We build small pick-and-place robots and sell them under our own name. We need a small pneumatic angular two-jaw gripper for the end of the arm, made for us under contract at 20,000 a year.

1. Gripping moment: 0.1 N m on each finger at 0.5 MPa, anywhere in the swing. It must hold a 50 g part gripped 20 mm from the finger pivots.
2. Swing: each finger opens at least 10° outward from parallel and closes at least 3° past it.
3. Air: filtered, 0.15 to 0.6 MPa, through two lines from our 5/2 valve. Two M3 ports, 11 mm apart and 18.8 mm above the base, on one narrow face.
4. Duty: 180 cycles a minute, indoors, -10 to 60 °C.
5. Speed: adjustable on the gripper with hand tools, and it must stay as set. The adjuster must not blow out.
6. Mass: 39 g, for which the arm is tuned.
7. Room: 32 mm wide with the adjuster at any setting, 19 mm thick and 60 mm long with the fingers parallel, without jaws and fittings.
8. Mounting, all M3: two in the base on an 18 x 12 mm diagonal, around our 11 mm boss, 1.2 mm high; two through the broad faces, 16 mm apart, 23 mm up; two in the narrow face opposite the ports, 11.4 mm apart, 27 mm up.
9. Jaws: ours screw to flat fingers 6.4 mm wide and 4 mm thick, with two M2.5 holes 5.7 mm apart, the first 3 mm from the tip.
10. Sensing: our magnetic switches must read the gripper's position. They slide into a slot in each narrow face, with a 5.2 mm mouth, 1 mm lips and 5.4 mm depth.

The maker is a contract manufacturer of small automation parts. It has machining, moulding, casting, press work, sheet metal, heat treatment and finishing in house or with regular suppliers, and buys standard parts from catalogues.

**Design reasoning**

The moment decides the layout. At 20 mm from the pivot, 0.1 N m is 5 N on each jaw. With a friction of 0.2 the pair holds 2 x 0.2 x 5 = 2 N, four times the weight of a 50 g part. So with the arm at rest the load is easy once the moment is there. The difficulty is getting that moment from a cylinder that must share a narrow body with two switch slots.

**Getting 0.1 N m out of a 10 mm bore**

I start with one piston whose rod works both fingers on 5 mm arms. A 10 mm bore has 78.5 mm², so at 0.5 MPa it pushes 39 N. The 5.22 mm rod takes away 21.4 mm², which leaves 28.6 N on the rod side. Closing with the rod side gives 14.3 x 5 = 71 N mm a finger. Turned round, so that the full bore closes, it gives 98 N mm before any friction. Both miss.

A bigger single piston would do it. For about 129 N mm on the same arms it needs a 12.6 mm bore if the rod side closes, or 11.5 mm if the full bore does. The slots are 5.4 mm deep, and with 1.1 mm of wall behind each the body grows from 23 mm wide to 25.6 or 24.5. That still fits the room, but it adds weight where I have none to spare.

So I put two pistons in the one bore and let the closing air in between them. Piston A goes down and pulls the fingers' inner arms. Piston B slides on A's rod, goes up, and pushes a roller under each finger's heel through a cross plate. Each finger gets 14.3 N on arms of 5 and 4 mm, or 129 N mm with the fingers parallel. At 15° open the arms work out at 5.36 and 3.42 mm, which gives 125 N mm. The two forces also form a couple, so with parallel fingers the pivot carries little more than the grip itself. For opening, air under A spreads the fingers, and the heels push B back down, so no spring eats into the grip.

The pin on A's rod moves straight while the fingers swing, so each arm ends in a fork. With pivots 5 mm off centre, 15° out to 5° in takes 1.78 mm of piston A and 1.33 mm of B. Both fingers hang on the one pin and move together.

**Fingers, rollers and pins**

The two fingers are one part. The inner arm is 1.1 mm thick and starts 0.1 mm off the middle plane, so two of them overlap in a 2.6 mm slot. With its arm, heel, roller pocket and blade, the finger would take many milling set-ups. At 40,000 a year I mould it in metal powder, stainless 420, then machine, harden and grind the sides. It has 0.5° of draft and a pocket that opens outward and down for the mould's slide.

Each fork runs on its own 3 mm roller, because the arms move at opposite angles. At 0.6 MPa the opening piston puts 47 N on the pin, and the 4.8 mm rod end has ears about 0.78 mm thick on average. That gives 47 / (2 x 0.78 x 1.99) = 15 MPa in the holes. The heel rollers are 4 mm across. Rollers are hardened bearing steel; pin and pivot shafts are hardened 420.

The cross plate is stamped from C45, hardened and ground to 1.3 mm. It is 6.2 mm wide in a 6.5 mm slot, which keeps B from turning. Its middle is a 12 mm disc, since the hole for B's spigot is wider than the strip.

**Body and pistons**

The switch slots run straight up from the base into the finger slot, so an extruded 6063 profile carries them without undercut milling. It is sawn, machined, hard anodised and honed in the bore. A die casting could give the outline too, but pores in a honed air bore are a leak risk. The wall between bore and slots is 1.1 mm, and 0.6 x 10 / (2 x 1.1) = 2.7 MPa of hoop stress is nothing. Above the bore, a 13.4 mm mouth clears the plate's disc and the pin's ends.

Piston A and its rod are one turned piece of hard-anodised 6061, with the rod ground after anodising to keep the seal's drag down. Stainless 303 would put the gripper over its mass. Aluminium is not magnetic, so it does not disturb the field of the magnet ring that the switches read. Piston B is hard-anodised 6061, staked to the plate. The piston O-rings are squeezed 0.2 mm on a 1.6 mm cord and the rod's 0.21 mm on 1.5 mm. That is little, to keep drag down.

**Stops**

Opening ends when the pistons meet on a polyurethane ring. Closing ends on an acetal cone on the bottom cap. With nothing gripped, B's push also arrives there through the fingers: 34.3 x (1 + 4.13 / 5.04) = 62 N at 0.6 MPa, or 5 MPa on the 4 mm tip. A circlip holds the cap, 1.5 mm up, so the boss of the host still fits below it.

**Air and speed**

There are no cables or hoses inside. One port feeds the room between the pistons through a 0.8 mm drilling. The other leads down a 1.6 mm drilling, closed by a pressed ball, to a needle valve and then under piston A. So one needle throttles the inflow when opening and the exhaust when closing; the two speeds can't be set separately.

The needle has a 1 : 20 taper in a 0.8 mm seat. Just off its shoulder it opens 0.012 mm², then about 0.02 mm² more each turn. It enters its housing from the inside, and its gland stops on a step, so air can't eject it. A locknut holds the setting. I estimate 40 mm/s for closing about a third of a turn from shut, which is 1.78 / 40 = 0.044 s.

I buy O-rings, magnet ring, roller axles, set screws, clips and ball.

**Putting it together**

The ball and the valve go into the bare body. B, with its plate and seals, slides down A's rod. For this the rod end is 4.8 mm across, the same as the fitted seal's bore, with a 15° cone below. The centre rollers lie in a hollow ledge in the slot until the pin lifts them. The pistons go in from the finger end, then each fork slides over its roller, the heel swings onto the plate and the pivot shaft goes through. Set screws lock the shafts, and cap and circlip close the base. Everything that slides is greased. For service, the shafts come out after their set screws, and the pistons lift out of the top.

**Check against the brief**

- Moment: to be tested. The 125 N mm wide open is before friction. With good grease I expect about 0.10 N m there, so there is no margin, and poor grease would miss it. If the tests fall short, the bore or the fingers' arms must grow before release. At rest, the 50 g load follows from the moment. On the move, 2 N holds it up to 2 / 0.05 = 40 m/s², gravity included, and I still have to ask how hard the arm accelerates.
- Swing: met, 15° and 5° nominal. The end angles can't be adjusted. On closing, four tolerances of 0.04 mm and the fork's 0.02 add to 0.18 mm, or 2.1°. With nothing gripped, the play of pivot and fork gives about 1° back, which leaves more than 3°. On opening, the 5° to spare is 0.77 mm between the pistons. Tolerances there add to 0.18 mm, and the rest covers play and the thickness of ring and plate.
- Air: ports met. Starting at 0.15 MPa is to be tested; I expect the opening stroke to start near 0.07 MPa when greased.
- Duty and temperature: to be tested. If opening takes as long as closing, the strokes use 0.09 s of each 0.33 s.
- Speed adjuster: met for hand tools and blow-out; holding the setting is to be tested.
- Mass: not shown yet. I count 24 g for the body with its fixed parts, 9.4 for the fingers, 2.6 for piston A's group and 2.8 for B's, or about 38.8 g. With piston A in 303, its 0.72 cm³ x (8.0 - 2.7) g/cm³ would add 3.8 g and miss the 39 g by 3.6 g. An estimate can't settle 0.2 g: the gripper still has to be weighed, and the buyer asked how far off 39 g the arm can go. Also, fatigue of the thin ears, wear of ears and rod, and the rod seal's drag have to be tested, as the moment has nothing to spare.
- Room: met, 28.9 mm wide with the needle fully open, 16.4 thick and 53 long.
- Mounting, jaws and switch slots: met as given, but screws that go more than 5 mm into the broad faces enter the switch slots, so the buyer's drawing must give that limit. Switching points are to be tested.

Some weak spots stay open. The grip is lost when the air fails; if the buyer says that a dropped part can do harm, the closing line needs a pilot-operated check valve. The linkage is open to dust, and needs a cover if the site is dusty. Closing has only the acetal cone, with no soft bumper; its creep and wear at 60 °C have to be worked out, as they shift the closing angle. The roller axles are pressed into holes reamed before hardening, and that fit may not survive the quench. Retaining compound backs it up, and first articles need a push-out test. If they fail it, the holes must be honed to size after hardening.

design.py (build123d, millimetres) builds the pieces and their assembly, and ends with product, the parts list, where each made piece names the folder of its shop programs. Its other words: bodies: what moves as one, the first standing still; joins: how the copies of a body hold; joints: a tree, each at 0 in the pose drawn; after: joints that move first; holds_by: the pair that keeps a setting, or hand, or load; flexible: thin and springy; stops: copies that meet at the end of a range; loops: pins that close a linkage; followers: pushed along until they touch; order: each copy with the way it comes from, and how far; show: about six seconds of the product at work; set: formed after fitting; comes_out: pulls right out; along: threaded on before the wire is fixed; part_of: the larger machine; yearly: how many are made in a year; spec: the ratings, loads, sizes and flows of such a product; turn: leaves its place by turning; drives: what moves each axis; tools: tool points with their payload; tolerances: datums, sizes and fits that matter, by piece. Part 1 of 2:

FILE: design.py
"""Pneumatic angular two-jaw gripper: 10 mm bore, double acting, two opposed pistons, built-in speed needle."""

from math import ceil, cos, pi, radians, sin, tan

from build123d import *


# Threads: major diameter, pitch
M3 = (3.0, 0.5)
M2_5 = (2.5, 0.45)
VALVE_THREAD = (4.0, 0.5)
NEEDLE_THREAD = (2.5, 0.35)
DRILL_POINT = 140
RUN_PLAY = 0.03  # off the diameter of ground pins

# Finger angles, outward from parallel
OPEN, SHUT, POSE = 15, -5, 14
PIVOT_X, PIVOT_Z, PIVOT_D, PIVOT_SINK = 5.0, 35.8, 2.5, 3.3

# Body: the extruded section
BODY_W, BODY_T, BODY_H = 23.0, 16.4, 38.6
CORNER_CHAMFER, RIM_CHAMFER = 0.4, 0.2
GROOVE_MOUTH, GROOVE_LIP, GROOVE_DEPTH = 5.2, 1.0, 5.4
PORT_GROOVE_W = 5.8
STEP_GROOVE_W, STEP_DEPTH, STEP_FLOOR_W = 6.2, 3.2, 5.4
LIP_R, FLOOR_R = 0.3, 0.5

# Body: slot and cylinder
SLOT_W, SLOT_Z, SLOT_CHAMFER = 6.5, 28.0, 0.3
BORE_D, MOUTH_D = 10.0, 13.4
MOUTH_Z = 29.4
RELIEF_D = 11.0  # lets the seals pass the slot's edges
LEAD_IN, LEAD_ANGLE = 0.3, 30  # for the seals, at both ends of the bore
RECESS_D, RECESS_USABLE, RECESS_DEPTH = 11.0, 1.5, 3.7  # locating recess 11 H9
CLIP_GROOVE_D, CLIP_GROOVE_W, CLIP_T = 11.4, 1.1, 1.0  # DIN 472 for an 11 bore

# Body: mounting threads and set screws
M3_SINK, M2_5_SINK = 3.6, 2.9
FACE_HOLE_X, FACE_HOLE_Z = 8.0, 23.0
FACE_HOLE_CORE = 2.6  # right through, so that these M3 threads also pass M2.5 mounting screws
SIDE_HOLE_Y, SIDE_HOLE_Z = 5.7, 27.0
BASE_HOLE_X, BASE_HOLE_Y = 9.0, 6.0
MOUNT_TAP, MOUNT_DRILL = 6.0, 7.0
SET_Y, SET_KEY = 5.0, 1.3
SET_SCREWS = [(1, -SET_Y), (-1, SET_Y), (1, SET_Y)]  # side in x, and y: two on the port face, one opposite
SET_L, SET_SOCKET, SET_TAP, SET_DRILL = 4.0, 1.56, 6.0, 6.8

# Body: air ways. The opening port and the needle lie at -y, the closing port at +y.
PORT_Y, PORT_Z, VALVE_Z = 5.5, 18.8, 7.2
PORT_TAP, PORT_DRILL = 4.5, 6.5  # for M3 push-in fittings
SPOT_D, SPOT_DEPTH = 5.4, 0.1  # spot face under the valve housing
VALVE_TAP, VALVE_DRILL = 6.1, 7.0
GASKET_BORE, GASKET_DEPTH, GASKET_MOUTH = 4.1, 1.6, 4.5  # the lead-in starts wider than the fitted ring
SEAT_D, SEAT_DRILL = 0.8, 10.0
SCALLOP_D, SCALLOP_W, SCALLOP_Y = 8.0, 1.1, -2.1  # opens the seat into the bore between the cap's seal and piston A's
RISER_X, RISER_Y, RISER_D, RISER_DRILL = 5.4, -5.8, 1.6, 18.6  # from the base through the valve chamber to the opening port
BALL_D, BALL_Z = 2.5, 1.7
PLUG_D, PLUG_DEPTH, PLUG_SINK, PLUG_PILOT, PLUG_DRILL = 2.47, 2.4, 2.9, 2.3, 3.0
FEED_D, FEED_L, FEED_Y, FEED_ANGLE = 0.8, 3.0, 4.7, 15  # slanted, from the closing port to the room between the pistons

# Finger: origin on the pivot, blade along z, heel toward +x
FINGER_W, FINGER_L, BLADE_T, BLADE_L, ROOT_T = 6.4, 17.2, 4.0, 12.0, 4.2
JAW_HOLE_END, JAW_HOLE_PITCH, JAW_SINK = 3.0, 5.7, 3.0
TIP_R, EDGE_R, ROOT_R, HEEL_R = 0.6, 0.3, 0.8, 1.2
CROWN_R, CROWN_ANGLE = 10.0, 8  # of the tip
SEAM_W, SEAM_H = 0.2, 0.08  # the mould's parting line, at the blade's root
ROLLER_X, ROLLER_Z, ROLLER_D, ROLLER_W = 4.0, -1.7, 4.0, 4.0
HEEL_TOP, LUG_R = 3.3, 1.7
HUB_BOTTOM, HUB_R, LUG_FLAT = -2.6, 0.5, 0.3
POCKET_W, POCKET_TOP = 4.2, 1.4
POCKET_R, POCKET_BACK_Z = 2.15, -0.3  # nests the loose roller within the lead-in of its axle
ARM_Y, ARM_T, ARM_L, ARM_TOP = 0.1, 1.1, 6.8, 3.0
ARM_NOSE_R, ARM_ROOT_R = 2.0, 0.9
ARM_BOTTOM, FORK_W, FORK_X = -2.5, 3.06, -4.65
AXLE_D, AXLE_L, AXLE_HOLE = 2.01, 6.0, 2.0  # oversize dowel, pressed into both reamed lugs and short of the slot's walls
FINGER_BORE = 2.53  # too small to grind: reamed over size to allow for hardening
FINGER_SINK, AXLE_SINK = 3.1, 2.4
DRAFT = 0.5
SHAFT_L, SHAFT_CHAMFER = 16.0, 0.2
ROLLER_CHAMFER = 0.15
ROLLER_BORE, ROLLER_SINK = 2.06, 2.4  # the rollers are too small to grind inside: their play allows for hardening

# Centre joint. The clevis is no wider than the bore of the fitted rod seal, which passes its tumbled edges without squeeze.
CLEVIS_D, CLEVIS_SLOT_W, ROD_OVER_PIN = 4.8, 3.1, 2.0
ROD_D, CLEVIS_L, ROD_LEAD_ANGLE = 5.25, 6.1, 15  # a cone under the slot opens the seal onto the rod
ARM_SLOT_W, ARM_SLOT_DEPTH = 2.6, 5.8
CRADLE_R, CRADLE_DROP = 6.0, 0.1  # the wide slot ends in a hollow ledge on each ear, where the rollers lie until the pin lifts them
PIN_D, PIN_HEAD_D, PIN_HEAD_T, PIN_HEAD_CHAMFER = 2.0, 2.6, 0.5, 0.3
PIN_GRIP, PIN_GROOVE_D, PIN_END, PIN_CHAMFER = 4.9, 1.5, 0.8, 0.3  # groove for DIN 6799 1.5
PIN_GROOVE_W = 0.5  # the narrowest blade, 0.05 over the standard's groove
PIN_PLAY = 0.01  # a push fit in the reamed ears
E_RING_D, E_RING_T, E_RING_GAP = 4.0, 0.4, 1.28  # behind the rod
CENTRE_ROLLER_D, CENTRE_BORE, CENTRE_ROLLER_W, CENTRE_CHAMFER = 3.0, 2.05, 1.5, 0.05

# Seals, NBR of 70 Shore A: bore and cord of the ring, diameter and width of its groove.
PISTON_RING, PISTON_GROOVE = (7.1, 1.6), (7.2, 2.0)
ROD_RING, ROD_GROOVE = (5.0, 1.5), (7.8, 2.0)
CAP_RING, CAP_GROOVE = (8.0, 1.0), (8.5, 1.3)
NEEDLE_RING, NEEDLE_GROOVE = (1.7, 0.6), (1.8, 0.8)
GASKET_RING, HOUSING_NECK = (3.1, 0.6), (3.2, 0.8)  # between the valve housing's thread and collar

# Cap and pistons: heights from each piece's lower end
EDGE = 0.3  # lead-in chamfer
CAP_FLANGE_D, CAP_FLANGE_T, CAP_D, CAP_GROOVE_Z, CAP_H = 10.9, 1.0, 9.9, 1.8, 3.8
BOSS_D, BOSS_TOP = 4.0, 6.7  # the cap's acetal cone ends the closing stroke, and leaves the piston's face open to the air
PISTON_D, ROD_PLAY = 9.94, 0.03
HEAD_TOP, A_GROOVE_Z = 7.3, 1.0
MAGNET_D, MAGNET_BORE, MAGNET_T, MAGNET_SLIT = 9.6, 7.0, 2.5, 0.3
MAGNET_Z, MAGNET_GROOVE_W = 3.8, 2.7
BUMPER_D, BUMPER_T, NECK_D, NECK_W = 8.0, 1.0, 4.8, 1.1
B_ROD_GROOVE_Z, B_GROOVE_Z = 1.2, 4.2
SPIGOT_D, SPIGOT_PLAY, STAKE_D = 6.8, 0.1, 7.2
CLIP_BAND, CLIP_LUG_R, CLIP_EYE_D, CLIP_LUG_ANGLE = 1.5, 1.2, 1.2, 35

# Wing plate
WING_L, WING_W, WING_T, WING_R, WING_EDGE_R = 21.0, 6.2, 1.3, 0.8, 0.25
WING_DISC_D = 12.0

# Needle valve: lengths along its axis, from each piece's inner end
HOUSING_AF, HOUSING_HEX = 4.5, 1.8
HOUSING_FOOT = 5.0  # seats on the spot face, metal to metal
COLLAR_D, COLLAR_W = 4.05, 0.5  # centres the housing and keeps the gasket below the lead-in
HOUSING_SHANK, GLAND_BORE, GLAND_MOUTH, GLAND_DEPTH = 5.2, 2.7, 3.0, 3.5
NUT_AF, NUT_T, NUT_SINK = 4.0, 1.5, 2.8
HEX_ANGLE, HEX_UNDER = 30, 0.1  # corners are turned off, to a face this much under the flats
HOUSING_TURN, NUT_TURN, NEEDLE_TURN = 20, 28, -30  # as tightened
NEEDLE_TIP_D, NEEDLE_ROOT_D, NEEDLE_TAPER, NEEDLE_STEM_D = 0.73, 0.79, 1.2, 1.3  # 1 : 20; the taper meters clear of the seat, and its conical shoulder shuts it
GLAND_D, GLAND_Z, GLAND_LAND = 2.65, 4.0, 0.6
NEEDLE_RELIEF_D, NEEDLE_RELIEF_W = 2.0, 0.8  # ends the thread, so that the gland reaches the housing's step
NEEDLE_THREAD_END, NEEDLE_L, NEEDLE_END_D = 12.5, 13.7, 1.8
NEEDLE_SLOT_W, NEEDLE_SLOT_DEPTH = 0.4, 0.7
NEEDLE_POINT = 0.15  # leads the tip into the seat
NEEDLE_TURNS = 0.35  # open from its shoulder as set
VALVE_CHAMFER = 0.2


def pin_z(angle):
    """Height of the centre pin at a finger angle."""
    return PIVOT_Z + PIVOT_X * tan(radians(angle))


def on_finger(x, z, angle):
    """Where a point of the right finger lies at a finger angle: x and z."""
    a = radians(angle)
    return PIVOT_X + x * cos(a) + z * sin(a), PIVOT_Z - x * sin(a) + z * cos(a)


def wing_z(angle):
    """Height of the wing plate's top, under the side rollers."""
    return on_finger(ROLLER_X, ROLLER_Z, angle)[1] - ROLLER_D / 2


def core_d(thread):
    return thread[0] - thread[1]


def point_h(d):
    """Height of a drill's point."""
    return d / 2 / tan(radians(DRILL_POINT / 2))


def lead_h(wide, narrow, angle=LEAD_ANGLE):
    """Length of a lead-in cone between two diameters."""
    return (wide - narrow) / 2 / tan(radians(angle))


def hex_chamfer(across_flats):
    """The cone that breaks a hexagon's corners: its small and large diameter, and its height."""
    land, over = across_flats - HEX_UNDER, across_flats / cos(pi / 6) + HEX_UNDER
    return land, over, (over - land) / 2 * tan(radians(HEX_ANGLE))


# Sizes that follow. Piston A meets the cap with the fingers shut, and piston B with the fingers open.
LEAD_H = lead_h(BORE_D + 2 * LEAD_IN, BORE_D)
CAP_Z = RECESS_USABLE + CLIP_T
ROD_PIN_Z = pin_z(SHUT) - CAP_Z - BOSS_TOP
A_LENGTH = ROD_PIN_Z + ROD_OVER_PIN
CRADLE_OVER_PIN = CRADLE_R - CENTRE_ROLLER_D / 2 - CRADLE_DROP
B_SHOULDER = wing_z(OPEN) - WING_T - (pin_z(OPEN) - ROD_PIN_Z + HEAD_TOP + BUMPER_T)
PIN_L = PIN_GRIP + PIN_GROOVE_W + PIN_END
HEEL_X = ROLLER_X + LUG_R
JAW_HOLES = (FINGER_L - JAW_HOLE_END, FINGER_L - JAW_HOLE_END - JAW_HOLE_PITCH)
BASE_HOLES = [(BASE_HOLE_X, BASE_HOLE_Y), (-BASE_HOLE_X, -BASE_HOLE_Y)]
HOUSING_L = HOUSING_SHANK + HOUSING_HEX
HOUSING_X = BODY_W / 2 - SPOT_DEPTH - HOUSING_SHANK
HOUSING_NECK_Z = HOUSING_SHANK - COLLAR_W - HOUSING_NECK[1]
GLAND_END = GLAND_Z + 2 * GLAND_LAND + NEEDLE_GROOVE[1]
NEEDLE_THREAD_Z = GLAND_END + NEEDLE_RELIEF_W
SEAT_X = BODY_W / 2 - VALVE_DRILL - point_h(core_d(VALVE_THREAD) - SEAT_D)
NEEDLE_X = SEAT_X - NEEDLE_TAPER + NEEDLE_TURNS * NEEDLE_THREAD[1]
FEED_START, FEED_WAY = (BODY_W / 2 - PORT_DRILL, FEED_Y, PORT_Z), (-cos(radians(FEED_ANGLE)), -sin(radians(FEED_ANGLE)), 0)
STANDING = (Align.CENTER, Align.CENTER, Align.MIN)


def half_section(points):
    """The section of a round piece about z, from (diameter, z) corners."""
    with BuildSketch(Plane.XZ) as section:
        Polygon(*[(d / 2, z) for d, z in points], align=None)
    return section.sketch


def groove(d, size, z):
    """Corners of a groove that starts at z in a face of diameter d, upward."""
    return [(d, z), (size[0], z), (size[0], z + size[1]), (d, z + size[1])]


def blind_hole(d, depth, sink, pilot_d, pilot_depth):
    """The room of a countersunk, tapped or reamed hole over its drilled pilot, from z = 0 along +z."""
    with BuildPart(mode=Mode.PRIVATE) as hole:
        revolve(half_section([(0, 0), (sink, 0), (d, (sink - d) / 2), (d, depth), (pilot_d, depth),
                              (pilot_d, pilot_depth), (0, pilot_depth + point_h(pilot_d))]), Axis.Z)
    return hole.part


def through_hole(d, length, sink):
    """The room of a hole that is countersunk at both ends, centred on the origin along z."""
    end, cone = length / 2, (sink - d) / 2
    with BuildPart(mode=Mode.PRIVATE) as hole:
        revolve(half_section([(0, -end), (sink, -end), (d, cone - end), (d, end - cone), (sink, end), (0, end)]), Axis.Z)
    return hole.part


def gasket_bore():
    """The room of the valve's spot face, gasket bore and needle seat, from z = 0 along +z."""
    with BuildPart(mode=Mode.PRIVATE) as hole:
        revolve(half_section([
            (0, 0), (SPOT_D, 0), (SPOT_D, SPOT_DEPTH), (GASKET_MOUTH, SPOT_DEPTH), (GASKET_BORE, SPOT_DEPTH + lead_h(GASKET_MOUTH, GASKET_BORE)),
            (GASKET_BORE, GASKET_DEPTH), (SEAT_D, GASKET_DEPTH), (SEAT_D, SEAT_DRILL), (0, SEAT_DRILL + point_h(SEAT_D))]), Axis.Z)
    return hole.part


def body_outline():
    with BuildSketch() as outline:
        Rectangle(BODY_W, BODY_T)
        chamfer(outline.vertices(), CORNER_CHAMFER)
    return outline.sketch


def body_section():
    """The extrusion: a switch groove in each narrow face, stepped on the mounting side."""
    side, floor = BODY_W / 2, BODY_W / 2 - GROOVE_DEPTH
    with BuildSketch() as section:
        add(body_outline())
        with Locations((side, 0), (-side, 0)):
            Rectangle(2 * GROOVE_DEPTH, GROOVE_MOUTH, mode=Mode.SUBTRACT)
        with Locations((floor, 0)):
            Rectangle(GROOVE_DEPTH - GROOVE_LIP, PORT_GROOVE_W, align=(Align.MIN, Align.CENTER), mode=Mode.SUBTRACT)
        with Locations((GROOVE_LIP - side, 0)):
            Rectangle(GROOVE_DEPTH - GROOVE_LIP, STEP_FLOOR_W, align=(Align.MIN, Align.CENTER), mode=Mode.SUBTRACT)
            Rectangle(STEP_DEPTH - GROOVE_LIP, STEP_GROOVE_W, align=(Align.MIN, Align.CENTER), mode=Mode.SUBTRACT)
        fillet([v for v in section.vertices() if abs(abs(v.X) - floor) < 0.01], FLOOR_R)
        fillet([v for v in section.vertices() if abs(abs(v.X) - side) < 0.01 and abs(v.Y) < GROOVE_MOUTH], LIP_R)
    return section.sketch


def make_body():
    side = BODY_W / 2
    mount = blind_hole(M3[0], MOUNT_TAP, M3_SINK, core_d(M3), MOUNT_DRILL)
    with BuildPart() as body:
        extrude(body_section(), BODY_H)
        # Broken rim at both ends
        with BuildPart(mode=Mode.INTERSECT) as rim:
            extrude(body_outline(), BODY_H)
            chamfer(rim.edges().filter_by(Plane.XY), RIM_CHAMFER)
        # Finger slot, with its upright edges broken
        with BuildSketch(Plane.XY.offset(SLOT_Z)):
            Rectangle(BODY_W, SLOT_W)
            with GridLocations(BODY_W, SLOT_W, 2, 2):
                RegularPolygon(SLOT_CHAMFER, 4)
        extrude(amount=BODY_H - SLOT_Z, mode=Mode.SUBTRACT)
        # Recess, circlip groove, cylinder bore and mouth
        lead_d = BORE_D + 2 * LEAD_IN
        revolve(half_section([
            (0, 0), (RECESS_D + 2 * RIM_CHAMFER, 0), (RECESS_D, RIM_CHAMFER), *groove(RECESS_D, (CLIP_GROOVE_D, CLIP_GROOVE_W), RECESS_USABLE),
            (RECESS_D, RECESS_DEPTH), (lead_d, RECESS_DEPTH), (BORE_D, RECESS_DEPTH + LEAD_H), (BORE_D, SLOT_Z - LEAD_H), (lead_d, SLOT_Z),
            (RELIEF_D, SLOT_Z), (RELIEF_D, MOUTH_Z), (MOUTH_D, MOUTH_Z), (MOUTH_D, BODY_H), (0, BODY_H)]), Axis.Z, mode=Mode.SUBTRACT)
        # Broad faces: pivots and mounting threads
        with Locations(*[Plane((x, 0, PIVOT_Z), z_dir=(0, 1, 0)) for x in (-PIVOT_X, PIVOT_X)]):
            add(through_hole(PIVOT_D, BODY_T, PIVOT_SINK), mode=Mode.SUBTRACT)
        with Locations(*[Plane((x, 0, FACE_HOLE_Z), z_dir=(0, 1, 0)) for x in (-FACE_HOLE_X, FACE_HOLE_X)]):
            add(through_hole(M3[0], BODY_T, M3_SINK), mode=Mode.SUBTRACT)
        # Mounting threads in the base and the narrow face
        with Locations(*BASE_HOLES, *[Plane((-side, y, SIDE_HOLE_Z), z_dir=(1, 0, 0)) for y in (-SIDE_HOLE_Y, SIDE_HOLE_Y)]):
            add(mount, mode=Mode.SUBTRACT)
        # Set screws
        with Locations(*[Plane((s * side, y, PIVOT_Z), z_dir=(-s, 0, 0)) for s, y in SET_SCREWS]):
            add(blind_hole(M2_5[0], SET_TAP, M2_5_SINK, core_d(M2_5), SET_DRILL), mode=Mode.SUBTRACT)
        # Ports
        with Locations(*[Plane((side, y, PORT_Z), z_dir=(-1, 0, 0)) for y in (-PORT_Y, PORT_Y)]):
            add(blind_hole(M3[0], PORT_TAP, M3_SINK, core_d(M3), PORT_DRILL), mode=Mode.SUBTRACT)
        # Valve: spot face, gasket bore with its lead-in, thread, chamber, needle seat, and the scallop into the cylinder
        with Locations(Plane((side, -PORT_Y, VALVE_Z), z_dir=(-1, 0, 0))):
            add(gasket_bore(), mode=Mode.SUBTRACT)
            add(blind_hole(VALVE_THREAD[0], VALVE_TAP, GASKET_BORE, core_d(VALVE_THREAD), VALVE_DRILL), mode=Mode.SUBTRACT)
        with Locations((0, SCALLOP_Y, VALVE_Z)):
            Cylinder(SCALLOP_D / 2, SCALLOP_W, mode=Mode.SUBTRACT)
        # Lengthwise drilling with the seat of its plug
        with Locations((RISER_X, RISER_Y)):
            add(blind_hole(PLUG_D, PLUG_DEPTH, PLUG_SINK, PLUG_PILOT, PLUG_DRILL), mode=Mode.SUBTRACT)
            Cylinder(RISER_D / 2, RISER_DRILL, align=STANDING, mode=Mode.SUBTRACT)
            with Locations((0, 0, RISER_DRILL)):
                Cone(RISER_D / 2, 0, point_h(RISER_D), align=STANDING, mode=Mode.SUBTRACT)
        # Feed hole of the closing port
        with Locations(Plane(FEED_START, z_dir=FEED_WAY)):
            Cylinder(FEED_D / 2, FEED_L, align=STANDING, mode=Mode.SUBTRACT)
    return body.part


def roller_pocket():
    """The room for the side roller, open outward and downward, with draft for the mould's slide."""
    back, out, low = ROLLER_X - POCKET_R, HEEL_X + LUG_R, ROLLER_Z - POCKET_R
    narrow, wide = POCKET_W / 2, POCKET_W / 2 + (out - back) * tan(radians(DRAFT))
    with BuildPart(mode=Mode.PRIVATE) as pocket:
        with BuildSketch(Plane.XZ) as outline:
            Polygon((back, low), (out, low), (out, POCKET_TOP), (HEEL_X, POCKET_TOP), (back, POCKET_BACK_Z), align=None)
            fillet(outline.vertices().group_by(Axis.X)[0].sort_by(Axis.Y)[-1], POCKET_R)
        extrude(amount=FINGER_W / 2, both=True)
        with BuildSketch():
            Polygon((back, -narrow), (out, -wide), (out, wide), (back, narrow), align=None)
        extrude(amount=FINGER_L, both=True, mode=Mode.INTERSECT)
    return pocket.part


def finger_form(stock=0.0):
    """The finger without its holes, parted in its middle plane, with stock on its sides and in the fork."""
    root, lug, crown = ROOT_T / 2, ROLLER_Z - LUG_R, radians(CROWN_ANGLE)
    peak = FINGER_L + CROWN_R * (1 / cos(crown) - 1)
    tip = peak - root * tan(crown)
    corners = [((-root, HUB_BOTTOM), HUB_R), ((0, HUB_BOTTOM), LUG_R), ((ROLLER_X - LUG_FLAT, lug), LUG_R), ((HEEL_X, lug), LUG_R),
               ((HEEL_X, HEEL_TOP), HEEL_R), ((root, HEEL_TOP), ROOT_R), ((root, tip), TIP_R), ((0, peak), CROWN_R), ((-root, tip), TIP_R)]
    with BuildPart(mode=Mode.PRIVATE) as finger:
        # Blade, hub and heel
        with BuildSketch(Plane.XZ) as outline:
            Polygon(*[at for at, _ in corners], align=None)
            for at, radius in corners:
                fillet(outline.vertices().sort_by_distance((*at, 0))[0], radius)
        extrude(amount=FINGER_W / 2 + stock, both=True, taper=DRAFT)
        fillet([edge for face in finger.faces().filter_by(Plane.XZ) for edge in face.edges()], EDGE_R + stock)
        add(roller_pocket(), mode=Mode.SUBTRACT)
        # Seam, from the blade's root over the heel
        with BuildSketch(Plane.XZ):
            add(outline.sketch_local)
            offset(amount=SEAM_H)
            with Locations((0, HEEL_TOP - ROOT_R)):
                Rectangle(HEEL_X - HEEL_R - SEAM_W, BLADE_L / 2, align=(Align.MIN, Align.MIN), mode=Mode.INTERSECT)
        extrude(amount=SEAM_W / 2, both=True)
        # Flat seats for the user's jaws
        with Locations(*[(x, 0, FINGER_L - BLADE_L) for x in (-BLADE_T, BLADE_T)]):
            Box(BLADE_T, 2 * FINGER_W, FINGER_L, align=STANDING, mode=Mode.SUBTRACT)
        # Forked inner arm, to one side, so that two like fingers overlap
        blend = -BLADE_T / 2 - ARM_ROOT_R
        with BuildPart() as arm:
            with BuildSketch(Plane.XZ.offset(-ARM_Y)) as side:
                Polygon((-ARM_L, ARM_BOTTOM), (-PIVOT_D / 2, ARM_BOTTOM), (-PIVOT_D / 2, ARM_TOP + ARM_ROOT_R), (blend, ARM_TOP + ARM_ROOT_R),
                        (blend, ARM_TOP), (-ARM_L, ARM_TOP), align=None)
                fillet(side.vertices().sort_by_distance((-ARM_L, ARM_TOP, 0))[0], ARM_NOSE_R)
                fillet(side.vertices().sort_by_distance((-ARM_L, ARM_BOTTOM, 0))[0], HUB_R)
                with Locations((blend, ARM_TOP + ARM_ROOT_R)):
                    Circle(ARM_ROOT_R, mode=Mode.SUBTRACT)
            extrude(amount=-ARM_T)
            fillet(arm.faces().sort_by(Axis.Y)[-1].edges().filter_by(lambda e: e.center().X < -root), EDGE_R)
            with BuildSketch(Plane.XZ):
                SlotCenterPoint((-ARM_L, 0), (FORK_X, 0), FORK_W - 4 * stock)
            extrude(amount=-FINGER_W, mode=Mode.SUBTRACT)
    return finger.part


def make_finger():
    with BuildPart() as finger:
        add(finger_form())
        with Locations(*[Plane((0, 0, z), z_dir=(1, 0, 0)) for z in JAW_HOLES]):
            add(through_hole(M2_5[0], BLADE_T, JAW_SINK), mode=Mode.SUBTRACT)
        # Pivot and roller axle
        with Locations(Plane.XZ):
            add(through_hole(FINGER_BORE, FINGER_W, FINGER_SINK), mode=Mode.SUBTRACT)
            with Locations((ROLLER_X, ROLLER_Z)):
                add(through_hole(AXLE_HOLE, FINGER_W, AXLE_SINK), mode=Mode.SUBTRACT)
    return finger.part


def chamfered_round(d, length, edge):
    """A pin standing on z = 0."""
    with BuildPart() as piece:
        Cylinder(d / 2, length, align=STANDING)
        chamfer(piece.edges().filter_by(GeomType.CIRCLE), edge)
    return piece.part


def roller(d, width, edge, bore):
    with BuildPart() as piece:
        add(chamfered_round(d, width, edge))
        with Locations((0, 0, width / 2)):
            add(through_hole(bore, width, ROLLER_SINK), mode=Mode.SUBTRACT)
    return piece.part


def make_pivot_shaft():
    return chamfered_round(PIVOT_D - RUN_PLAY, SHAFT_L, SHAFT_CHAMFER)


def make_side_roller():
    return roller(ROLLER_D, ROLLER_W, ROLLER_CHAMFER, ROLLER_BORE)


def make_centre_roller():
    return roller(CENTRE_ROLLER_D, CENTRE_ROLLER_W, CENTRE_CHAMFER, CENTRE_BORE)


def make_roller_axle():
    return chamfered_round(AXLE_D, AXLE_L, ROLLER_CHAMFER)


def make_centre_pin():
    shank = PIN_D - PIN_PLAY
    with BuildPart() as pin:
        revolve(half_section([(0, -PIN_HEAD_T), (PIN_HEAD_D, -PIN_HEAD_T), (PIN_HEAD_D, 0), (shank, 0),
                              *groove(shank, (PIN_GROOVE_D, PIN_GROOVE_W), PIN_GRIP), (shank, PIN_L), (0, PIN_L)]), Axis.Z)
        chamfer(pin.edges().filter_by(GeomType.CIRCLE).sort_by(Axis.Z)[-1], PIN_CHAMFER)
        chamfer(pin.edges().filter_by(GeomType.CIRCLE).sort_by(Axis.Z)[0], PIN_HEAD_CHAMFER)
    return pin.part


def make_piston_a():
    rod, clevis = ROD_D - ROD_PLAY, A_LENGTH - CLEVIS_L
    with BuildPart() as piston:
        # Head with seal and magnet grooves, bumper neck, rod, lead-in cone and clevis
        revolve(half_section([
            (0, 0), (PISTON_D - 2 * EDGE, 0), (PISTON_D, EDGE),
            *groove(PISTON_D, PISTON_GROOVE, A_GROOVE_Z), *groove(PISTON_D, (MAGNET_BORE, MAGNET_GROOVE_W), MAGNET_Z),
            (PISTON_D, HEAD_TOP - EDGE), (PISTON_D - 2 * EDGE, HEAD_TOP), (NECK_D, HEAD_TOP), (NECK_D, HEAD_TOP + NECK_W),
            (rod, HEAD_TOP + NECK_W), (rod, clevis - lead_h(rod, CLEVIS_D, ROD_LEAD_ANGLE)), (CLEVIS_D, clevis),
            (CLEVIS_D, A_LENGTH), (0, A_LENGTH)]), Axis.Z)
        chamfer(piston.edges().filter_by(GeomType.CIRCLE).sort_by(Axis.Z)[-1], EDGE)
        # Slot for the fingers' arms, widened down to the rollers' cradle, and the pin hole
        with Locations((0, 0, A_LENGTH - ARM_SLOT_DEPTH)):
            Box(2 * ROD_D, ARM_SLOT_W, ARM_SLOT_DEPTH, align=STANDING, mode=Mode.SUBTRACT)
        with Locations(Plane((0, 0, ROD_PIN_Z + CRADLE_OVER_PIN), z_dir=(0, 1, 0))):
            Cylinder(CRADLE_R, CLEVIS_SLOT_W, mode=Mode.SUBTRACT)
        with Locations(Plane((0, 0, ROD_PIN_Z), z_dir=(0, 1, 0))):
            Hole(PIN_D / 2)
    return piston.part


def make_piston_b(staked=True):
    """The upper piston. A cone punch, piloted in its bore, stakes its rim into the wing plate's countersink, flush, so that it clears the fingers' hubs."""
    spigot, top = SPIGOT_D - SPIGOT_PLAY, B_SHOULDER + WING_T
    flared = [(spigot, top - (STAKE_D - spigot) / 2), (STAKE_D, top), (ROD_D + 2 * EDGE, top), (ROD_D, top - EDGE)]
    rim = flared if staked else [(spigot, top), (ROD_D, top)]
    with BuildPart() as piston:
        revolve(half_section([
            (ROD_D + 2 * EDGE, 0), (PISTON_D - 2 * EDGE, 0), (PISTON_D, EDGE), *groove(PISTON_D, PISTON_GROOVE, B_GROOVE_Z),
            (PISTON_D, B_SHOULDER - EDGE), (PISTON_D - 2 * EDGE, B_SHOULDER), (spigot, B_SHOULDER), *rim,
            *reversed(groove(ROD_D, ROD_GROOVE, B_ROD_GROOVE_Z)), (ROD_D, EDGE)]), Axis.Z)
    return piston.part


def make_wing_plate():
    with BuildPart() as plate:
        with BuildSketch() as outline:
            Circle(WING_L / 2)
            Rectangle(2 * WING_L, WING_W, mode=Mode.INTERSECT)
            Circle(WING_DISC_D / 2)
            fillet([v for v in outline.vertices() if abs(abs(v.Y) - WING_W / 2) < 0.01], WING_R)
        extrude(amount=WING_T)
        fillet(plate.edges().filter_by(Plane.XY), WING_EDGE_R)
        with Locations((0, 0, WING_T)):
            CounterSinkHole(SPIGOT_D / 2, STAKE_D / 2, counter_sink_angle=90)
    return plate.part


def make_cap():
    with BuildPart() as cap:
        revolve(half_section([(0, 0), (CAP_FLANGE_D, 0), (CAP_FLANGE_D, CAP_FLANGE_T), (CAP_D, CAP_FLANGE_T),
                              *groove(CAP_D, CAP_GROOVE, CAP_GROOVE_Z), (CAP_D, CAP_H), (BOSS_D, BOSS_TOP), (0, BOSS_TOP)]), Axis.Z)
    return cap.part


def flat_ring(d, bore, thickness):
    with BuildPart(mode=Mode.PRIVATE) as ring:
        Cylinder(d / 2, thickness, align=STANDING)
        Hole(bore / 2)
    return ring.part


def make_bumper():
    return flat_ring(BUMPER_D, NECK_D, BUMPER_T)


def make_magnet():
    """Slit, so that it opens over the piston's head."""
    with BuildPart() as magnet:
        add(flat_ring(MAGNET_D, MAGNET_BORE, MAGNET_T))
        Box(MAGNET_SLIT, MAGNET_D, MAGNET_T, align=(Align.CENTER, Align.MIN, Align.MIN), mode=Mode.SUBTRACT)
    return magnet.part


def hexagon(across_flats, height, foot_d=None):
    """A hexagon on z = 0 with its corners turned off on both faces."""
    land, over, drop = hex_chamfer(across_flats)
    with BuildPart(mode=Mode.PRIVATE) as head:
        with BuildSketch():
            RegularPolygon(across_flats / 2, 6, major_radius=False)
        extrude(amount=height)
        revolve(half_section([(0, 0), (foot_d or land, 0), (over, drop), (over, height - drop), (land, height), (0, height)]),
                Axis.Z, mode=Mode.INTERSECT)
    return head.part


def make_valve_housing():
    with BuildPart() as housing:
        Cylinder(VALVE_THREAD[0] / 2, HOUSING_NECK_Z, align=STANDING)
        chamfer(housing.edges().filter_by(GeomType.CIRCLE).sort_by(Axis.Z)[0], EDGE)
        Cylinder(HOUSING_NECK[0] / 2, HOUSING_SHANK, align=STANDING)
        with Locations((0, 0, HOUSING_SHANK - COLLAR_W)):
            Cylinder(COLLAR_D / 2, COLLAR_W, align=STANDING)
        with Locations((0, 0, HOUSING_SHANK)):
            add(hexagon(HOUSING_AF, HOUSING_HEX, HOUSING_FOOT))
        # The needle goes in from the inner end, and its gland stops on the step: it can't blow out
        revolve(half_section([(0, 0), (GLAND_MOUTH, 0), (GLAND_BORE, EDGE), (GLAND_BORE, GLAND_DEPTH),
                              (NEEDLE_THREAD[0], GLAND_DEPTH), (NEEDLE_THREAD[0], HOUSING_L), (0, HOUSING_L)]), Axis.Z, mode=Mode.SUBTRACT)
    return housing.part


def make_needle():
    thread = NEEDLE_THREAD[0]
    with BuildPart() as needle:
        revolve(half_section([
            (0, 0), (NEEDLE_TIP_D, 0), (NEEDLE_ROOT_D, NEEDLE_TAPER), (NEEDLE_STEM_D, NEEDLE_TAPER + EDGE), (NEEDLE_STEM_D, GLAND_Z),
            (GLAND_D - 2 * VALVE_CHAMFER, GLAND_Z), (GLAND_D, GLAND_Z + VALVE_CHAMFER),
            *groove(GLAND_D, NEEDLE_GROOVE, GLAND_Z + GLAND_LAND), (GLAND_D, GLAND_END),
            (NEEDLE_RELIEF_D, GLAND_END), (NEEDLE_RELIEF_D, NEEDLE_THREAD_Z), (thread, NEEDLE_THREAD_Z),
            (thread, NEEDLE_THREAD_END - EDGE), (NEEDLE_END_D, NEEDLE_THREAD_END), (NEEDLE_END_D, NEEDLE_L), (0, NEEDLE_L)]), Axis.Z)
        chamfer(needle.edges().filter_by(GeomType.CIRCLE).sort_by(Axis.Z)[-1], VALVE_CHAMFER)
        chamfer(needle.edges().filter_by(GeomType.CIRCLE).sort_by(Axis.Z)[0], NEEDLE_POINT)
        with Locations((0, 0, NEEDLE_L - NEEDLE_SLOT_DEPTH)):
            Box(thread, NEEDLE_SLOT_W, NEEDLE_SLOT_DEPTH, align=STANDING, mode=Mode.SUBTRACT)
    return needle.part


def make_locknut():
    with BuildPart() as nut:
        add(hexagon(NUT_AF, NUT_T))
        with Locations((0, 0, NUT_T)):
            CounterSinkHole(NEEDLE_THREAD[0] / 2, NUT_SINK / 2, counter_sink_angle=90)
    return nut.part


def make_o_ring(bore, cord):
    with BuildPart() as ring:
        Torus((bore + cord) / 2, cord / 2)
    return ring.part


def make_set_screw():
    """ISO 4026, from its top face down."""
    with BuildPart() as screw:
        Cylinder(M2_5[0] / 2, SET_L, align=(Align.CENTER, Align.CENTER, Align.MAX))
        chamfer(screw.edges().filter_by(GeomType.CIRCLE).sort_by(Axis.Z)[0], EDGE)
        with BuildSketch():
            RegularPolygon(SET_KEY / 2, 6, major_radius=False)
        extrude(amount=-SET_SOCKET, mode=Mode.SUBTRACT)
    return screw.part


def make_e_ring():
    """DIN 6799, open toward -y."""
    with BuildPart() as ring:
        with BuildSketch():
            Circle(E_RING_D / 2)
            Circle(PIN_GROOVE_D / 2, mode=Mode.SUBTRACT)
            Polygon((-E_RING_GAP / 2, 0), (-E_RING_GAP / 2, -PIN_GROOVE_D / 2), (-E_RING_GAP, -E_RING_D / 2), (E_RING_GAP, -E_RING_D / 2),
                    (E_RING_GAP / 2, -PIN_GROOVE_D / 2), (E_RING_GAP / 2, 0), align=None, mode=Mode.SUBTRACT)
        extrude(amount=E_RING_T)
    return ring.part


def make_circlip():
    """DIN 472, as it sits in its groove, open toward +x."""
    outer = CLIP_GROOVE_D / 2
    gap = outer * tan(radians(CLIP_LUG_ANGLE))
    with BuildPart() as clip:
        with BuildSketch():
            Circle(outer)
            Circle(outer - CLIP_BAND, mode=Mode.SUBTRACT)
            Polygon((0, 0), (outer, -gap), (outer, gap), align=None, mode=Mode.SUBTRACT)
            with PolarLocations(RECESS_D / 2 - CLIP_LUG_R - RIM_CHAMFER, 2, -CLIP_LUG_ANGLE, 4 * CLIP_LUG_ANGLE):
                Circle(CLIP_LUG_R)
                Circle(CLIP_EYE_D / 2, mode=Mode.SUBTRACT)
        extrude(amount=CLIP_T)
    return clip.part


def make_ball_plug():
    with BuildPart() as ball:
        Sphere(BALL_D / 2)
    return ball.part

A_Z = pin_z(POSE) - ROD_PIN_Z
B_Z = wing_z(POSE) - WING_T - B_SHOULDER
SIDE_ROLLER_X, SIDE_ROLLER_Z = on_finger(ROLLER_X, ROLLER_Z, POSE)
GRIP_X, GRIP_Z = on_finger(-BLADE_T / 2, FINGER_L - TIP_R, POSE)
CENTRE_ROLLER_Y = CLEVIS_SLOT_W / 4
SET_X = PIVOT_X + (PIVOT_D - RUN_PLAY) / 2 + SET_L

if __name__ == "__main__":
    along_y, along_x = Rot(-90, 0, 0), Rot(0, 90, 0)
    sides = [Location(), Rot(0, 0, 180)]  # right, left
    pivots = [side * Pos(PIVOT_X, 0, PIVOT_Z) * Rot(0, POSE, 0) for side in sides]
    valve = Pos(0, -PORT_Y, VALVE_Z) * along_x
    finger, side_roller, axle, shaft = make_finger(), make_side_roller(), make_roller_axle(), make_pivot_shaft()
    centre_roller, set_screw, piston_seal = make_centre_roller(), make_set_screw(), make_o_ring(*PISTON_RING)
    assembly = Compound(children=[
        Location() * make_body(),  # Body-1
        *[pivot * finger for pivot in pivots],  # Finger
        *[pivot * Pos(ROLLER_X, -ROLLER_W / 2, ROLLER_Z) * along_y * side_roller for pivot in pivots],  # Side roller
        *[pivot * Pos(ROLLER_X, -AXLE_L / 2, ROLLER_Z) * along_y * axle for pivot in pivots],  # Roller axle
        *[side * Pos(PIVOT_X, -SHAFT_L / 2, PIVOT_Z) * along_y * shaft for side in sides],  # Pivot shaft
        *[Pos(s * SET_X, y, PIVOT_Z) * Rot(0, s * 90, 0) * set_screw for s, y in SET_SCREWS],  # Set screw
        Pos(0, 0, A_Z) * make_piston_a(),  # Piston A-1
        Pos(0, 0, A_Z + A_GROOVE_Z + PISTON_GROOVE[1] / 2) * piston_seal,  # Piston seal-1
        Pos(0, 0, A_Z + MAGNET_Z) * make_magnet(),  # Magnet-1
        Pos(0, 0, A_Z + HEAD_TOP) * make_bumper(),  # Bumper-1
        Pos(0, -PIN_GRIP / 2, pin_z(POSE)) * along_y * make_centre_pin(),  # Centre pin-1
        *[side * Pos(0, CENTRE_ROLLER_Y - CENTRE_ROLLER_W / 2, pin_z(POSE)) * along_y * centre_roller for side in sides],  # Centre roller
        Pos(0, (PIN_GRIP + PIN_GROOVE_W - E_RING_T) / 2, pin_z(POSE)) * along_y * Rot(0, 0, 180) * make_e_ring(),  # E-ring-1
        Pos(0, 0, B_Z) * make_piston_b(),  # Piston B-1
        Pos(0, 0, B_Z + B_GROOVE_Z + PISTON_GROOVE[1] / 2) * piston_seal,  # Piston seal-2
        Pos(0, 0, B_Z + B_ROD_GROOVE_Z + ROD_GROOVE[1] / 2) * make_o_ring(*ROD_RING),  # Rod seal-1
        Pos(0, 0, B_Z + B_SHOULDER) * make_wing_plate(),  # Wing plate-1
        Pos(0, 0, CAP_Z) * make_cap(),  # Cap-1
        Pos(0, 0, CAP_Z + CAP_GROOVE_Z + CAP_GROOVE[1] / 2) * make_o_ring(*CAP_RING),  # Cap seal-1
        Pos(0, 0, RECESS_USABLE) * Rot(0, 0, 90) * make_circlip(),  # Circlip-1
        Pos(RISER_X, RISER_Y, BALL_Z) * make_ball_plug(),  # Ball plug-1
        valve * Pos(0, 0, HOUSING_X + HOUSING_NECK_Z + HOUSING_NECK[1] / 2) * make_o_ring(*GASKET_RING),  # Valve gasket-1
        valve * Pos(0, 0, HOUSING_X) * Rot(0, 0, HOUSING_TURN) * make_valve_housing(),  # Valve housing-1
        valve * Pos(0, 0, NEEDLE_X) * Rot(0, 0, NEEDLE_TURN) * make_needle(),  # Needle-1
        valve * Pos(0, 0, NEEDLE_X + (GLAND_Z + GLAND_END) / 2) * make_o_ring(*NEEDLE_RING),  # Needle seal-1
        valve * Pos(0, 0, HOUSING_X + HOUSING_L) * Rot(0, 0, NUT_TURN) * make_locknut(),  # Locknut-1
    ])

# Air: 0.5 MPa rated, 0.6 at most, from the host's 5/2 valve. There are no electrics; the stop circuit is the host's.
# Opening: 39 N under piston A. Closing: 28.6 N on each piston, half to each finger on arms of 5 and 4: 0.13 N m, or 0.11 after friction.
# Greased on honed and ground faces (friction 0.1), a piston ring drags 2 N and the rod ring 1 N: it opens from 0.07 MPa.
# The needle throttles the room under piston A: its inflow when opening, its exhaust when closing.
# Off its shoulder it opens 0.012 mm2, and 0.02 more each turn: closing takes 0.08 s just off the shoulder, 0.044 s as set, 0.013 s wide open.
GREASE = "lithium soap grease NLGI 2 with mineral oil"
RATED_MPA, MOST_MPA = 0.5, 0.6
GRIP_NM = 0.1  # rated moment of each finger
CLOSE = 0.04  # plus or minus, on the sizes that set the end angles
SLIDING_RA, RESTING_RA = 0.2, 0.8  # of the finished faces that seals slide and rest on
BORE_AREA = pi / 4 * BORE_D**2
STROKE = [pin_z(SHUT) - pin_z(POSE), pin_z(OPEN) - pin_z(POSE)]
SWING = [SHUT - POSE, OPEN - POSE]
NUT_TURNS = ceil((NEEDLE_X + NEEDLE_L - HOUSING_X - HOUSING_L) / NEEDLE_THREAD[1])  # until it is off the needle
NEEDLE_OPEN = 360 * (HOUSING_X + GLAND_DEPTH - NEEDLE_X - GLAND_END) / NEEDLE_THREAD[1]  # until its gland meets the housing's step
VALVE_AT = [BODY_W / 2, -PORT_Y, VALVE_Z]
UP, DOWN, RIGHT, LEFT, FRONT, BACK = [0, 0, 1], [0, 0, -1], [1, 0, 0], [-1, 0, 0], [0, -1, 0], [0, 1, 0]
HANDS = [("right", 1, 1), ("left", -1, 2)]  # name, sign of x, copy number


def thread(size, male, start, end):
    return {"male": male, "d": size[0], "pitch": size[1], "from": start, "to": end}


def fit(d, z, size, **more):
    """The tolerance of a diameter about z."""
    return {"at": [d / 2, 0, z], "size": size, **more}


def seal_groove(sizes, z, size):
    return fit(sizes[0], z + sizes[1] / 2, size, ra=RESTING_RA)


def o_ring(size):
    return {"bought": f"ORING {size[0]:g}x{size[1]:g}", "material": "rubber NBR", "finish": "black rubber"}


product = {
    "name": "Pneumatic angular two-jaw gripper, 10 mm bore",
    "yearly": 20000,
    "pieces": {
        "Body": {"folder": "body", "material": "aluminium 6063-T6", "finish": "anodised aluminium",
                 "threads": [thread(VALVE_THREAD, False, *[[BODY_W / 2 - depth, -PORT_Y, VALVE_Z] for depth in (GASKET_DEPTH, VALVE_TAP)])]},
        "Finger": {"folder": "finger", "material": "stainless steel 420", "finish": "steel"},
        "Side roller": {"folder": "side_roller", "material": "bearing steel 100Cr6", "finish": "steel"},
        "Pivot shaft": {"folder": "pivot_shaft", "material": "stainless steel 420", "finish": "blackened steel"},
        "Piston A": {"folder": "piston_a", "material": "aluminium 6061-T6", "finish": "anodised aluminium"},
        "Piston B": {"folder": "piston_b", "material": "aluminium 6061-T6", "finish": "anodised aluminium", "set": True},
        "Wing plate": {"folder": "wing_plate", "material": "steel C45", "finish": "nickel"},
        "Centre pin": {"folder": "centre_pin", "material": "stainless steel 420", "finish": "blackened steel"},
        "Centre roller": {"folder": "centre_roller", "material": "bearing steel 100Cr6", "finish": "steel"},
        "Bumper": {"folder": "bumper", "material": "TPU", "finish": "#d9c58a plastic"},
        "Cap": {"folder": "cap", "material": "acetal (POM)", "finish": "black plastic"},
        "Valve housing": {"folder": "valve_housing", "material": "brass C360", "finish": "nickel",
                          "threads": [thread(VALVE_THREAD, True, [0, 0, 0], [0, 0, HOUSING_NECK_Z]),
                                      thread(NEEDLE_THREAD, False, [0, 0, GLAND_DEPTH], [0, 0, HOUSING_L])]},
        "Needle": {"folder": "needle", "material": "brass C360", "finish": "nickel",
                   "threads": [thread(NEEDLE_THREAD, True, [0, 0, NEEDLE_THREAD_Z], [0, 0, NEEDLE_THREAD_END])]},
        "Locknut": {"folder": "locknut", "material": "brass C360", "finish": "nickel",
                    "threads": [thread(NEEDLE_THREAD, False, [0, 0, 0], [0, 0, NUT_T])]},
        "Roller axle": {"bought": f"hardened and ground oversize dowel pin {AXLE_D:g} (+0.004/+0.002) x {AXLE_L:g}", "material": "bearing steel 100Cr6", "finish": "steel"},
        "Set screw": {"bought": f"ISO4026 M{M2_5[0]:g}x{SET_L:g}", "finish": "blackened steel"},
        "E-ring": {"bought": f"DIN6799 {PIN_GROOVE_D:g}", "finish": "blackened steel", "flexible": True},
        "Circlip": {"bought": "internal circlip DIN 472 11 x 1", "material": "spring steel", "finish": "nickel", "flexible": True},
        "Ball plug": {"bought": f"BALL {BALL_D:g}"},
        "Magnet": {"bought": f"slit rubber-bonded magnet ring {MAGNET_D:g} x {MAGNET_BORE:g} x {MAGNET_T:g}", "finish": "#3b302c rubber",
                   "grams": 0.3, "material": "rubber NBR"},  # filled with ferrite
        "Piston seal": o_ring(PISTON_RING),
        "Rod seal": o_ring(ROD_RING),
        "Cap seal": o_ring(CAP_RING),
        "Needle seal": o_ring(NEEDLE_RING),
        "Valve gasket": o_ring(GASKET_RING),
    },
    "bodies": {
        "housing": ["Body-1"],
        "piston A": ["Piston A-1", "Piston seal-1", "Magnet-1", "Bumper-1", "Centre pin-1", "E-ring-1"],
        "piston B": ["Piston B-1", "Piston seal-2", "Rod seal-1", "Wing plate-1"],
        **{f"{hand} finger": [f"Finger-{n}", f"Roller axle-{n}"] for hand, _, n in HANDS},
        **{f"{hand} side roller": [f"Side roller-{n}"] for hand, _, n in HANDS},
        **{f"{hand} centre roller": [f"Centre roller-{n}"] for hand, _, n in HANDS},
        "needle": ["Needle-1", "Needle seal-1"],
        "locknut": ["Locknut-1"],
    },
    # Set screws (0.2 N m) and valve housing (0.1 N m) also take removable thread lock
    # The axles are 0.002 to 0.014 tight; with the roller greased, each end also takes a drop of wicking retaining compound
    "joins": [
        ["Piston B-1", "Wing plate-1", "stake"],
        ["Ball plug-1", "Body-1", "press"],
        *[[f"Roller axle-{n}", f"Finger-{n}", "press"] for _, _, n in HANDS],
    ],
    "joints": [
        {"name": "piston A", "type": "slide", "on": "housing", "moves": "piston A", "at": [0, 0, A_Z + MAGNET_Z], "axis": UP, "range": STROKE},
        {"name": "piston B", "type": "slide", "on": "housing", "moves": "piston B", "at": [0, 0, B_Z + B_GROOVE_Z], "axis": UP,
         "range": [wing_z(OPEN) - wing_z(POSE), wing_z(SHUT) - wing_z(POSE)]},
        # With nothing gripped, the play of pivot and fork lets each finger shut about one degree further
        *[{"name": f"{hand} finger", "type": "hinge", "on": "housing", "moves": f"{hand} finger",
           "at": [s * PIVOT_X, 0, PIVOT_Z], "axis": [0, s, 0], "range": SWING} for hand, s, _ in HANDS],
        *[{"name": f"{hand} side roller", "type": "hinge", "on": f"{hand} finger", "moves": f"{hand} side roller",
           "at": [s * SIDE_ROLLER_X, 0, SIDE_ROLLER_Z], "axis": BACK} for hand, s, _ in HANDS],
        *[{"name": f"{hand} centre roller", "type": "hinge", "on": "piston A", "moves": f"{hand} centre roller",
           "at": [0, s * CENTRE_ROLLER_Y, pin_z(POSE)], "axis": BACK} for hand, s, _ in HANDS],
        {"name": "needle", "type": "screw", "on": "housing", "moves": "needle", "at": VALVE_AT, "axis": RIGHT, "pitch": NEEDLE_THREAD[1],
         "range": [-360 * NEEDLE_TURNS, NEEDLE_OPEN], "after": {"locknut": 360 * NEEDLE_TURNS}, "holds_by": ["Locknut-1", "Valve housing-1"]},
        {"name": "locknut", "type": "screw", "on": "needle", "moves": "locknut", "at": VALVE_AT, "axis": RIGHT, "pitch": NEEDLE_THREAD[1],
         "range": [0, 360 * NUT_TURNS], "comes_out": True},
    ],
    "loops": [
        *[{"between": [f"{hand} finger", "piston A"], "type": "slot", "at": [0, s * CENTRE_ROLLER_Y, pin_z(POSE)], "axis": BACK,
           "along": [s * cos(radians(POSE)), 0, -sin(radians(POSE))]} for hand, s, _ in HANDS],
    ],
    # No spring: closing air presses the wings on both rollers, and in opening the rollers push them back
    "followers": [{"joint": "piston B", "between": ["Wing plate-1", "Side roller-1"], "toward": 1}],
    "stops": [
        {"joint": "piston A", "at": STROKE[0], "between": ["Piston A-1", "Cap-1"]},
        {"joint": "piston A", "at": STROKE[1], "between": ["Bumper-1", "Piston B-1"]},
        {"joint": "needle", "at": -360 * NEEDLE_TURNS, "between": ["Needle-1", "Body-1"]},
        {"joint": "needle", "at": NEEDLE_OPEN, "between": ["Needle-1", "Valve housing-1"]},
        {"joint": "locknut", "at": 0, "between": ["Locknut-1", "Valve housing-1"]},
    ],
    # Rated for the opening stroke; in closing both pistons drive, as 51 N on piston A would
    "drives": [{"joint": "piston A", "by": ["Body-1", "Piston A-1"], "rated": round(RATED_MPA * BORE_AREA), "peak": round(MOST_MPA * BORE_AREA), "speed": 40}],
    "tools": [{"on": "Finger-1", "at": [GRIP_X, 0, GRIP_Z], "payload_kg": 0.05}],  # the work is held between the user's two jaws
    # Each O-ring is greased before it is fitted, and so are bore, rod, forks, wings, rollers and shafts; the seal grooves are packed.
    "order": [
        {"put": ["Body-1"]},
        {"put": ["Ball plug-1"], "from": DOWN, "travel": 5},
        {"group": "needle", "steps": [{"put": ["Needle-1"]}, {"put": ["Needle seal-1"], "from": LEFT, "travel": 6}]},
        {"group": "valve", "steps": [
            {"put": ["Valve housing-1"]},
            {"put": ["@needle"], "from": LEFT, "travel": 10},
            {"put": ["Locknut-1"], "from": RIGHT, "travel": 6},
            {"put": ["Valve gasket-1"], "from": LEFT, "travel": 8}]},
        {"put": ["@valve"], "from": RIGHT, "travel": 8},  # with the needle wide open; it is set and locked at the final test
        {"group": "upper piston", "steps": [
            {"put": ["Wing plate-1"]},
            {"put": ["Piston B-1"], "from": DOWN, "travel": 5},
            {"put": ["Rod seal-1"], "from": DOWN, "travel": 5},
            {"put": ["Piston seal-2"], "from": DOWN, "travel": 8}]},
        {"group": "centre rollers", "steps": [{"put": ["Centre roller-1"]}, {"put": ["Centre roller-2"], "from": FRONT, "travel": 3}]},
        {"group": "pistons", "steps": [
            {"put": ["Piston A-1"]},
            {"put": ["Magnet-1"], "from": UP, "travel": 28},
            {"put": ["Piston seal-1"], "from": DOWN, "travel": 8},
            {"put": ["Bumper-1"], "from": UP, "travel": 24},
            {"put": ["@upper piston"], "from": UP, "travel": 24},
            {"put": ["@centre rollers"], "from": UP, "travel": 6},  # gripped as a pair, and laid in the cradle
            {"put": ["Centre pin-1"], "from": FRONT, "travel": 12},
            {"put": ["E-ring-1"], "from": UP, "travel": 6}]},
        {"put": ["@pistons"], "from": UP, "travel": 34},
        *[step for hand, s, n in HANDS for step in (
            {"group": f"{hand} finger", "steps": [
                {"put": [f"Finger-{n}"]},
                {"put": [f"Side roller-{n}"], "from": [s, 0, 0], "travel": 8},
                {"put": [f"Roller axle-{n}"], "from": FRONT, "travel": 8}]},
            # The fork slides level over its roller, then the heel swings down onto the wing.
            {"put": [f"@{hand} finger"], "turn": {"at": [0, 0, pin_z(POSE)], "axis": [0, -s, 0], "angle": POSE}, "from": [s, 0, 0], "travel": 16},
            {"put": [f"Pivot shaft-{n}"], "from": FRONT, "travel": 18},
            {"put": [f"Set screw-{k}" for k, (side, _) in enumerate(SET_SCREWS, 1) if side == s], "from": [s, 0, 0], "travel": 8})],
        {"group": "cap", "steps": [{"put": ["Cap-1"]}, {"put": ["Cap seal-1"], "from": UP, "travel": 4}]},
        {"put": ["@cap"], "from": DOWN, "travel": 8},
        {"put": ["Circlip-1"], "from": DOWN, "travel": 4},
    ],
    "show": [{"move": {"piston A": at}, "seconds": seconds} for at, seconds in (
        (STROKE[0], 1.2), (STROKE[1], 1.0), (pin_z(0) - pin_z(POSE), 0.7), (pin_z(0) - pin_z(POSE), 1.0), (STROKE[1], 0.7), (STROKE[0], 0.7), (0, 0.7))],
    # Sizes hold after coating. The end angles can't be set, and 0.1 of piston travel is 1.1 degrees: the faces in that chain are held close.
    "tolerances": {
        "Body": {"general": "ISO 2768-mK", "datums": [[0, (RECESS_D + BODY_T) / 4, 0], [0, BORE_D / 2, FACE_HOLE_Z]],
                 "features": [{"at": [0, BORE_D / 2, FACE_HOLE_Z], "size": "H7", "ra": SLIDING_RA},
                              {"at": [0, RECESS_D / 2, RECESS_USABLE / 2], "size": "H9"},
                              {"at": [0, (RECESS_D + CLIP_GROOVE_D) / 4, RECESS_USABLE], "place": CLOSE},
                              {"at": [HOUSING_X + HOUSING_NECK_Z, -PORT_Y, VALVE_Z + GASKET_BORE / 2], "size": "JS9", "ra": RESTING_RA},
                              {"at": [SEAT_X - SEAT_D / 2, -PORT_Y, VALVE_Z + SEAT_D / 2], "size": "JS9"},
                              *[{"at": [FACE_HOLE_X, s * SLOT_W / 2, PIVOT_Z], "place": CLOSE / 2} for s in (-1, 1)],
                              *[{"at": [s * PIVOT_X, s * SET_Y, PIVOT_Z + PIVOT_D / 2], "size": "H7", "position": 2 * CLOSE} for _, s, _ in HANDS]]},
        "Finger": {"general": "ISO 2768-fH", "datums": [[0, FINGER_W / 2, HEEL_TOP], [0, 0, FINGER_BORE / 2], [-BLADE_T / 2, 0, sum(JAW_HOLES) / 2]],
                   "features": [{"at": [0, -FINGER_W / 2, HEEL_TOP], "place": CLOSE / 2},
                                {"at": [0, 0, FINGER_BORE / 2], "size": "H9"},
                                *[{"at": [ROLLER_X, s * (POCKET_W + AXLE_L) / 4, ROLLER_Z], "size": "H7", "position": 2 * CLOSE} for s in (-1, 1)],
                                *[{"at": [-PIVOT_X, ARM_Y + ARM_T / 2, s * FORK_W / 2], "place": CLOSE / 2} for s in (-1, 1)],
                                *[{"at": [FORK_X, y, (FORK_W / 2 + ARM_TOP) / 2], "place": CLOSE} for y in (ARM_Y, ARM_Y + ARM_T)]]},
        "Piston A": {"general": "ISO 2768-fH", "datums": [[BOSS_D / 4, 0, 0], [PISTON_D / 2, 0, A_GROOVE_Z - EDGE]],
                     "features": [*[fit(PISTON_D, z, "js8") for z in (A_GROOVE_Z - EDGE, MAGNET_Z - EDGE, HEAD_TOP - 2 * EDGE)],
                                  fit(ROD_D - ROD_PLAY, A_LENGTH / 2, "js7", position=0.02, ra=SLIDING_RA),
                                  seal_groove(PISTON_GROOVE, A_GROOVE_Z, "js8"),
                                  {"at": [BUMPER_D / 2, 0, HEAD_TOP], "place": CLOSE},
                                  *[{"at": [0, s * w / 2, z], "place": CLOSE / 2} for s in (-1, 1)
                                    for w, z in ((CLEVIS_SLOT_W, A_LENGTH - 2 * EDGE), (ARM_SLOT_W, ROD_PIN_Z + ARM_BOTTOM))],
                                  {"at": [0, (CLEVIS_D + CLEVIS_SLOT_W) / 4, ROD_PIN_Z], "size": "H7", "position": 2 * CLOSE}]},
        "Piston B": {"general": "ISO 2768-fH", "datums": [[BUMPER_D / 2, 0, 0], [PISTON_D / 2, 0, B_GROOVE_Z / 2]],
                     "features": [*[fit(PISTON_D, z, "js8") for z in (B_GROOVE_Z / 2, B_SHOULDER - 2 * EDGE)],
                                  *[fit(ROD_D, z, "H8", position=0.02, ra=SLIDING_RA) for z in (B_ROD_GROOVE_Z - EDGE, B_SHOULDER / 2)],
                                  seal_groove(ROD_GROOVE, B_ROD_GROOVE_Z, "JS8"), seal_groove(PISTON_GROOVE, B_GROOVE_Z, "js8"),
                                  fit(SPIGOT_D - SPIGOT_PLAY, B_SHOULDER + EDGE, "js10"),
                                  {"at": [BUMPER_D / 2, 0, B_SHOULDER], "place": CLOSE}]},
        "Cap": {"general": "ISO 2768-fH", "datums": [[CAP_D / 2, 0, 0]],
                "features": [fit(CAP_FLANGE_D, CAP_FLANGE_T / 2, "js10"), *[fit(CAP_D, z, "js9") for z in (CAP_GROOVE_Z - EDGE, CAP_H - EDGE)],
                             seal_groove(CAP_GROOVE, CAP_GROOVE_Z, "js9"), {"at": [BOSS_D / 4, 0, BOSS_TOP], "place": CLOSE}]},
        "Valve housing": {"general": "ISO 2768-fH",
                          "features": [fit(COLLAR_D, HOUSING_SHANK - COLLAR_W / 2, "js9"), seal_groove(HOUSING_NECK, HOUSING_NECK_Z, "js9"),
                                       fit(GLAND_BORE, GLAND_DEPTH / 2, "JS9", ra=RESTING_RA)]},
        "Needle": {"general": "ISO 2768-fH",
                   "features": [*[fit(GLAND_D, z, "js9") for z in (GLAND_Z + 2 * VALVE_CHAMFER, GLAND_END - GLAND_LAND / 2)],
                                seal_groove(NEEDLE_GROOVE, GLAND_Z + GLAND_LAND, "js9"),
                                fit((NEEDLE_TIP_D + NEEDLE_ROOT_D) / 2, NEEDLE_TAPER / 2, "js7")]},
        "Pivot shaft": {"general": "ISO 2768-mK", "features": [fit(PIVOT_D - RUN_PLAY, SHAFT_L / 2, "h7")]},
        "Centre pin": {"general": "ISO 2768-fH", "features": [fit(PIN_D - PIN_PLAY, PIN_GRIP / 2, "js6")]},
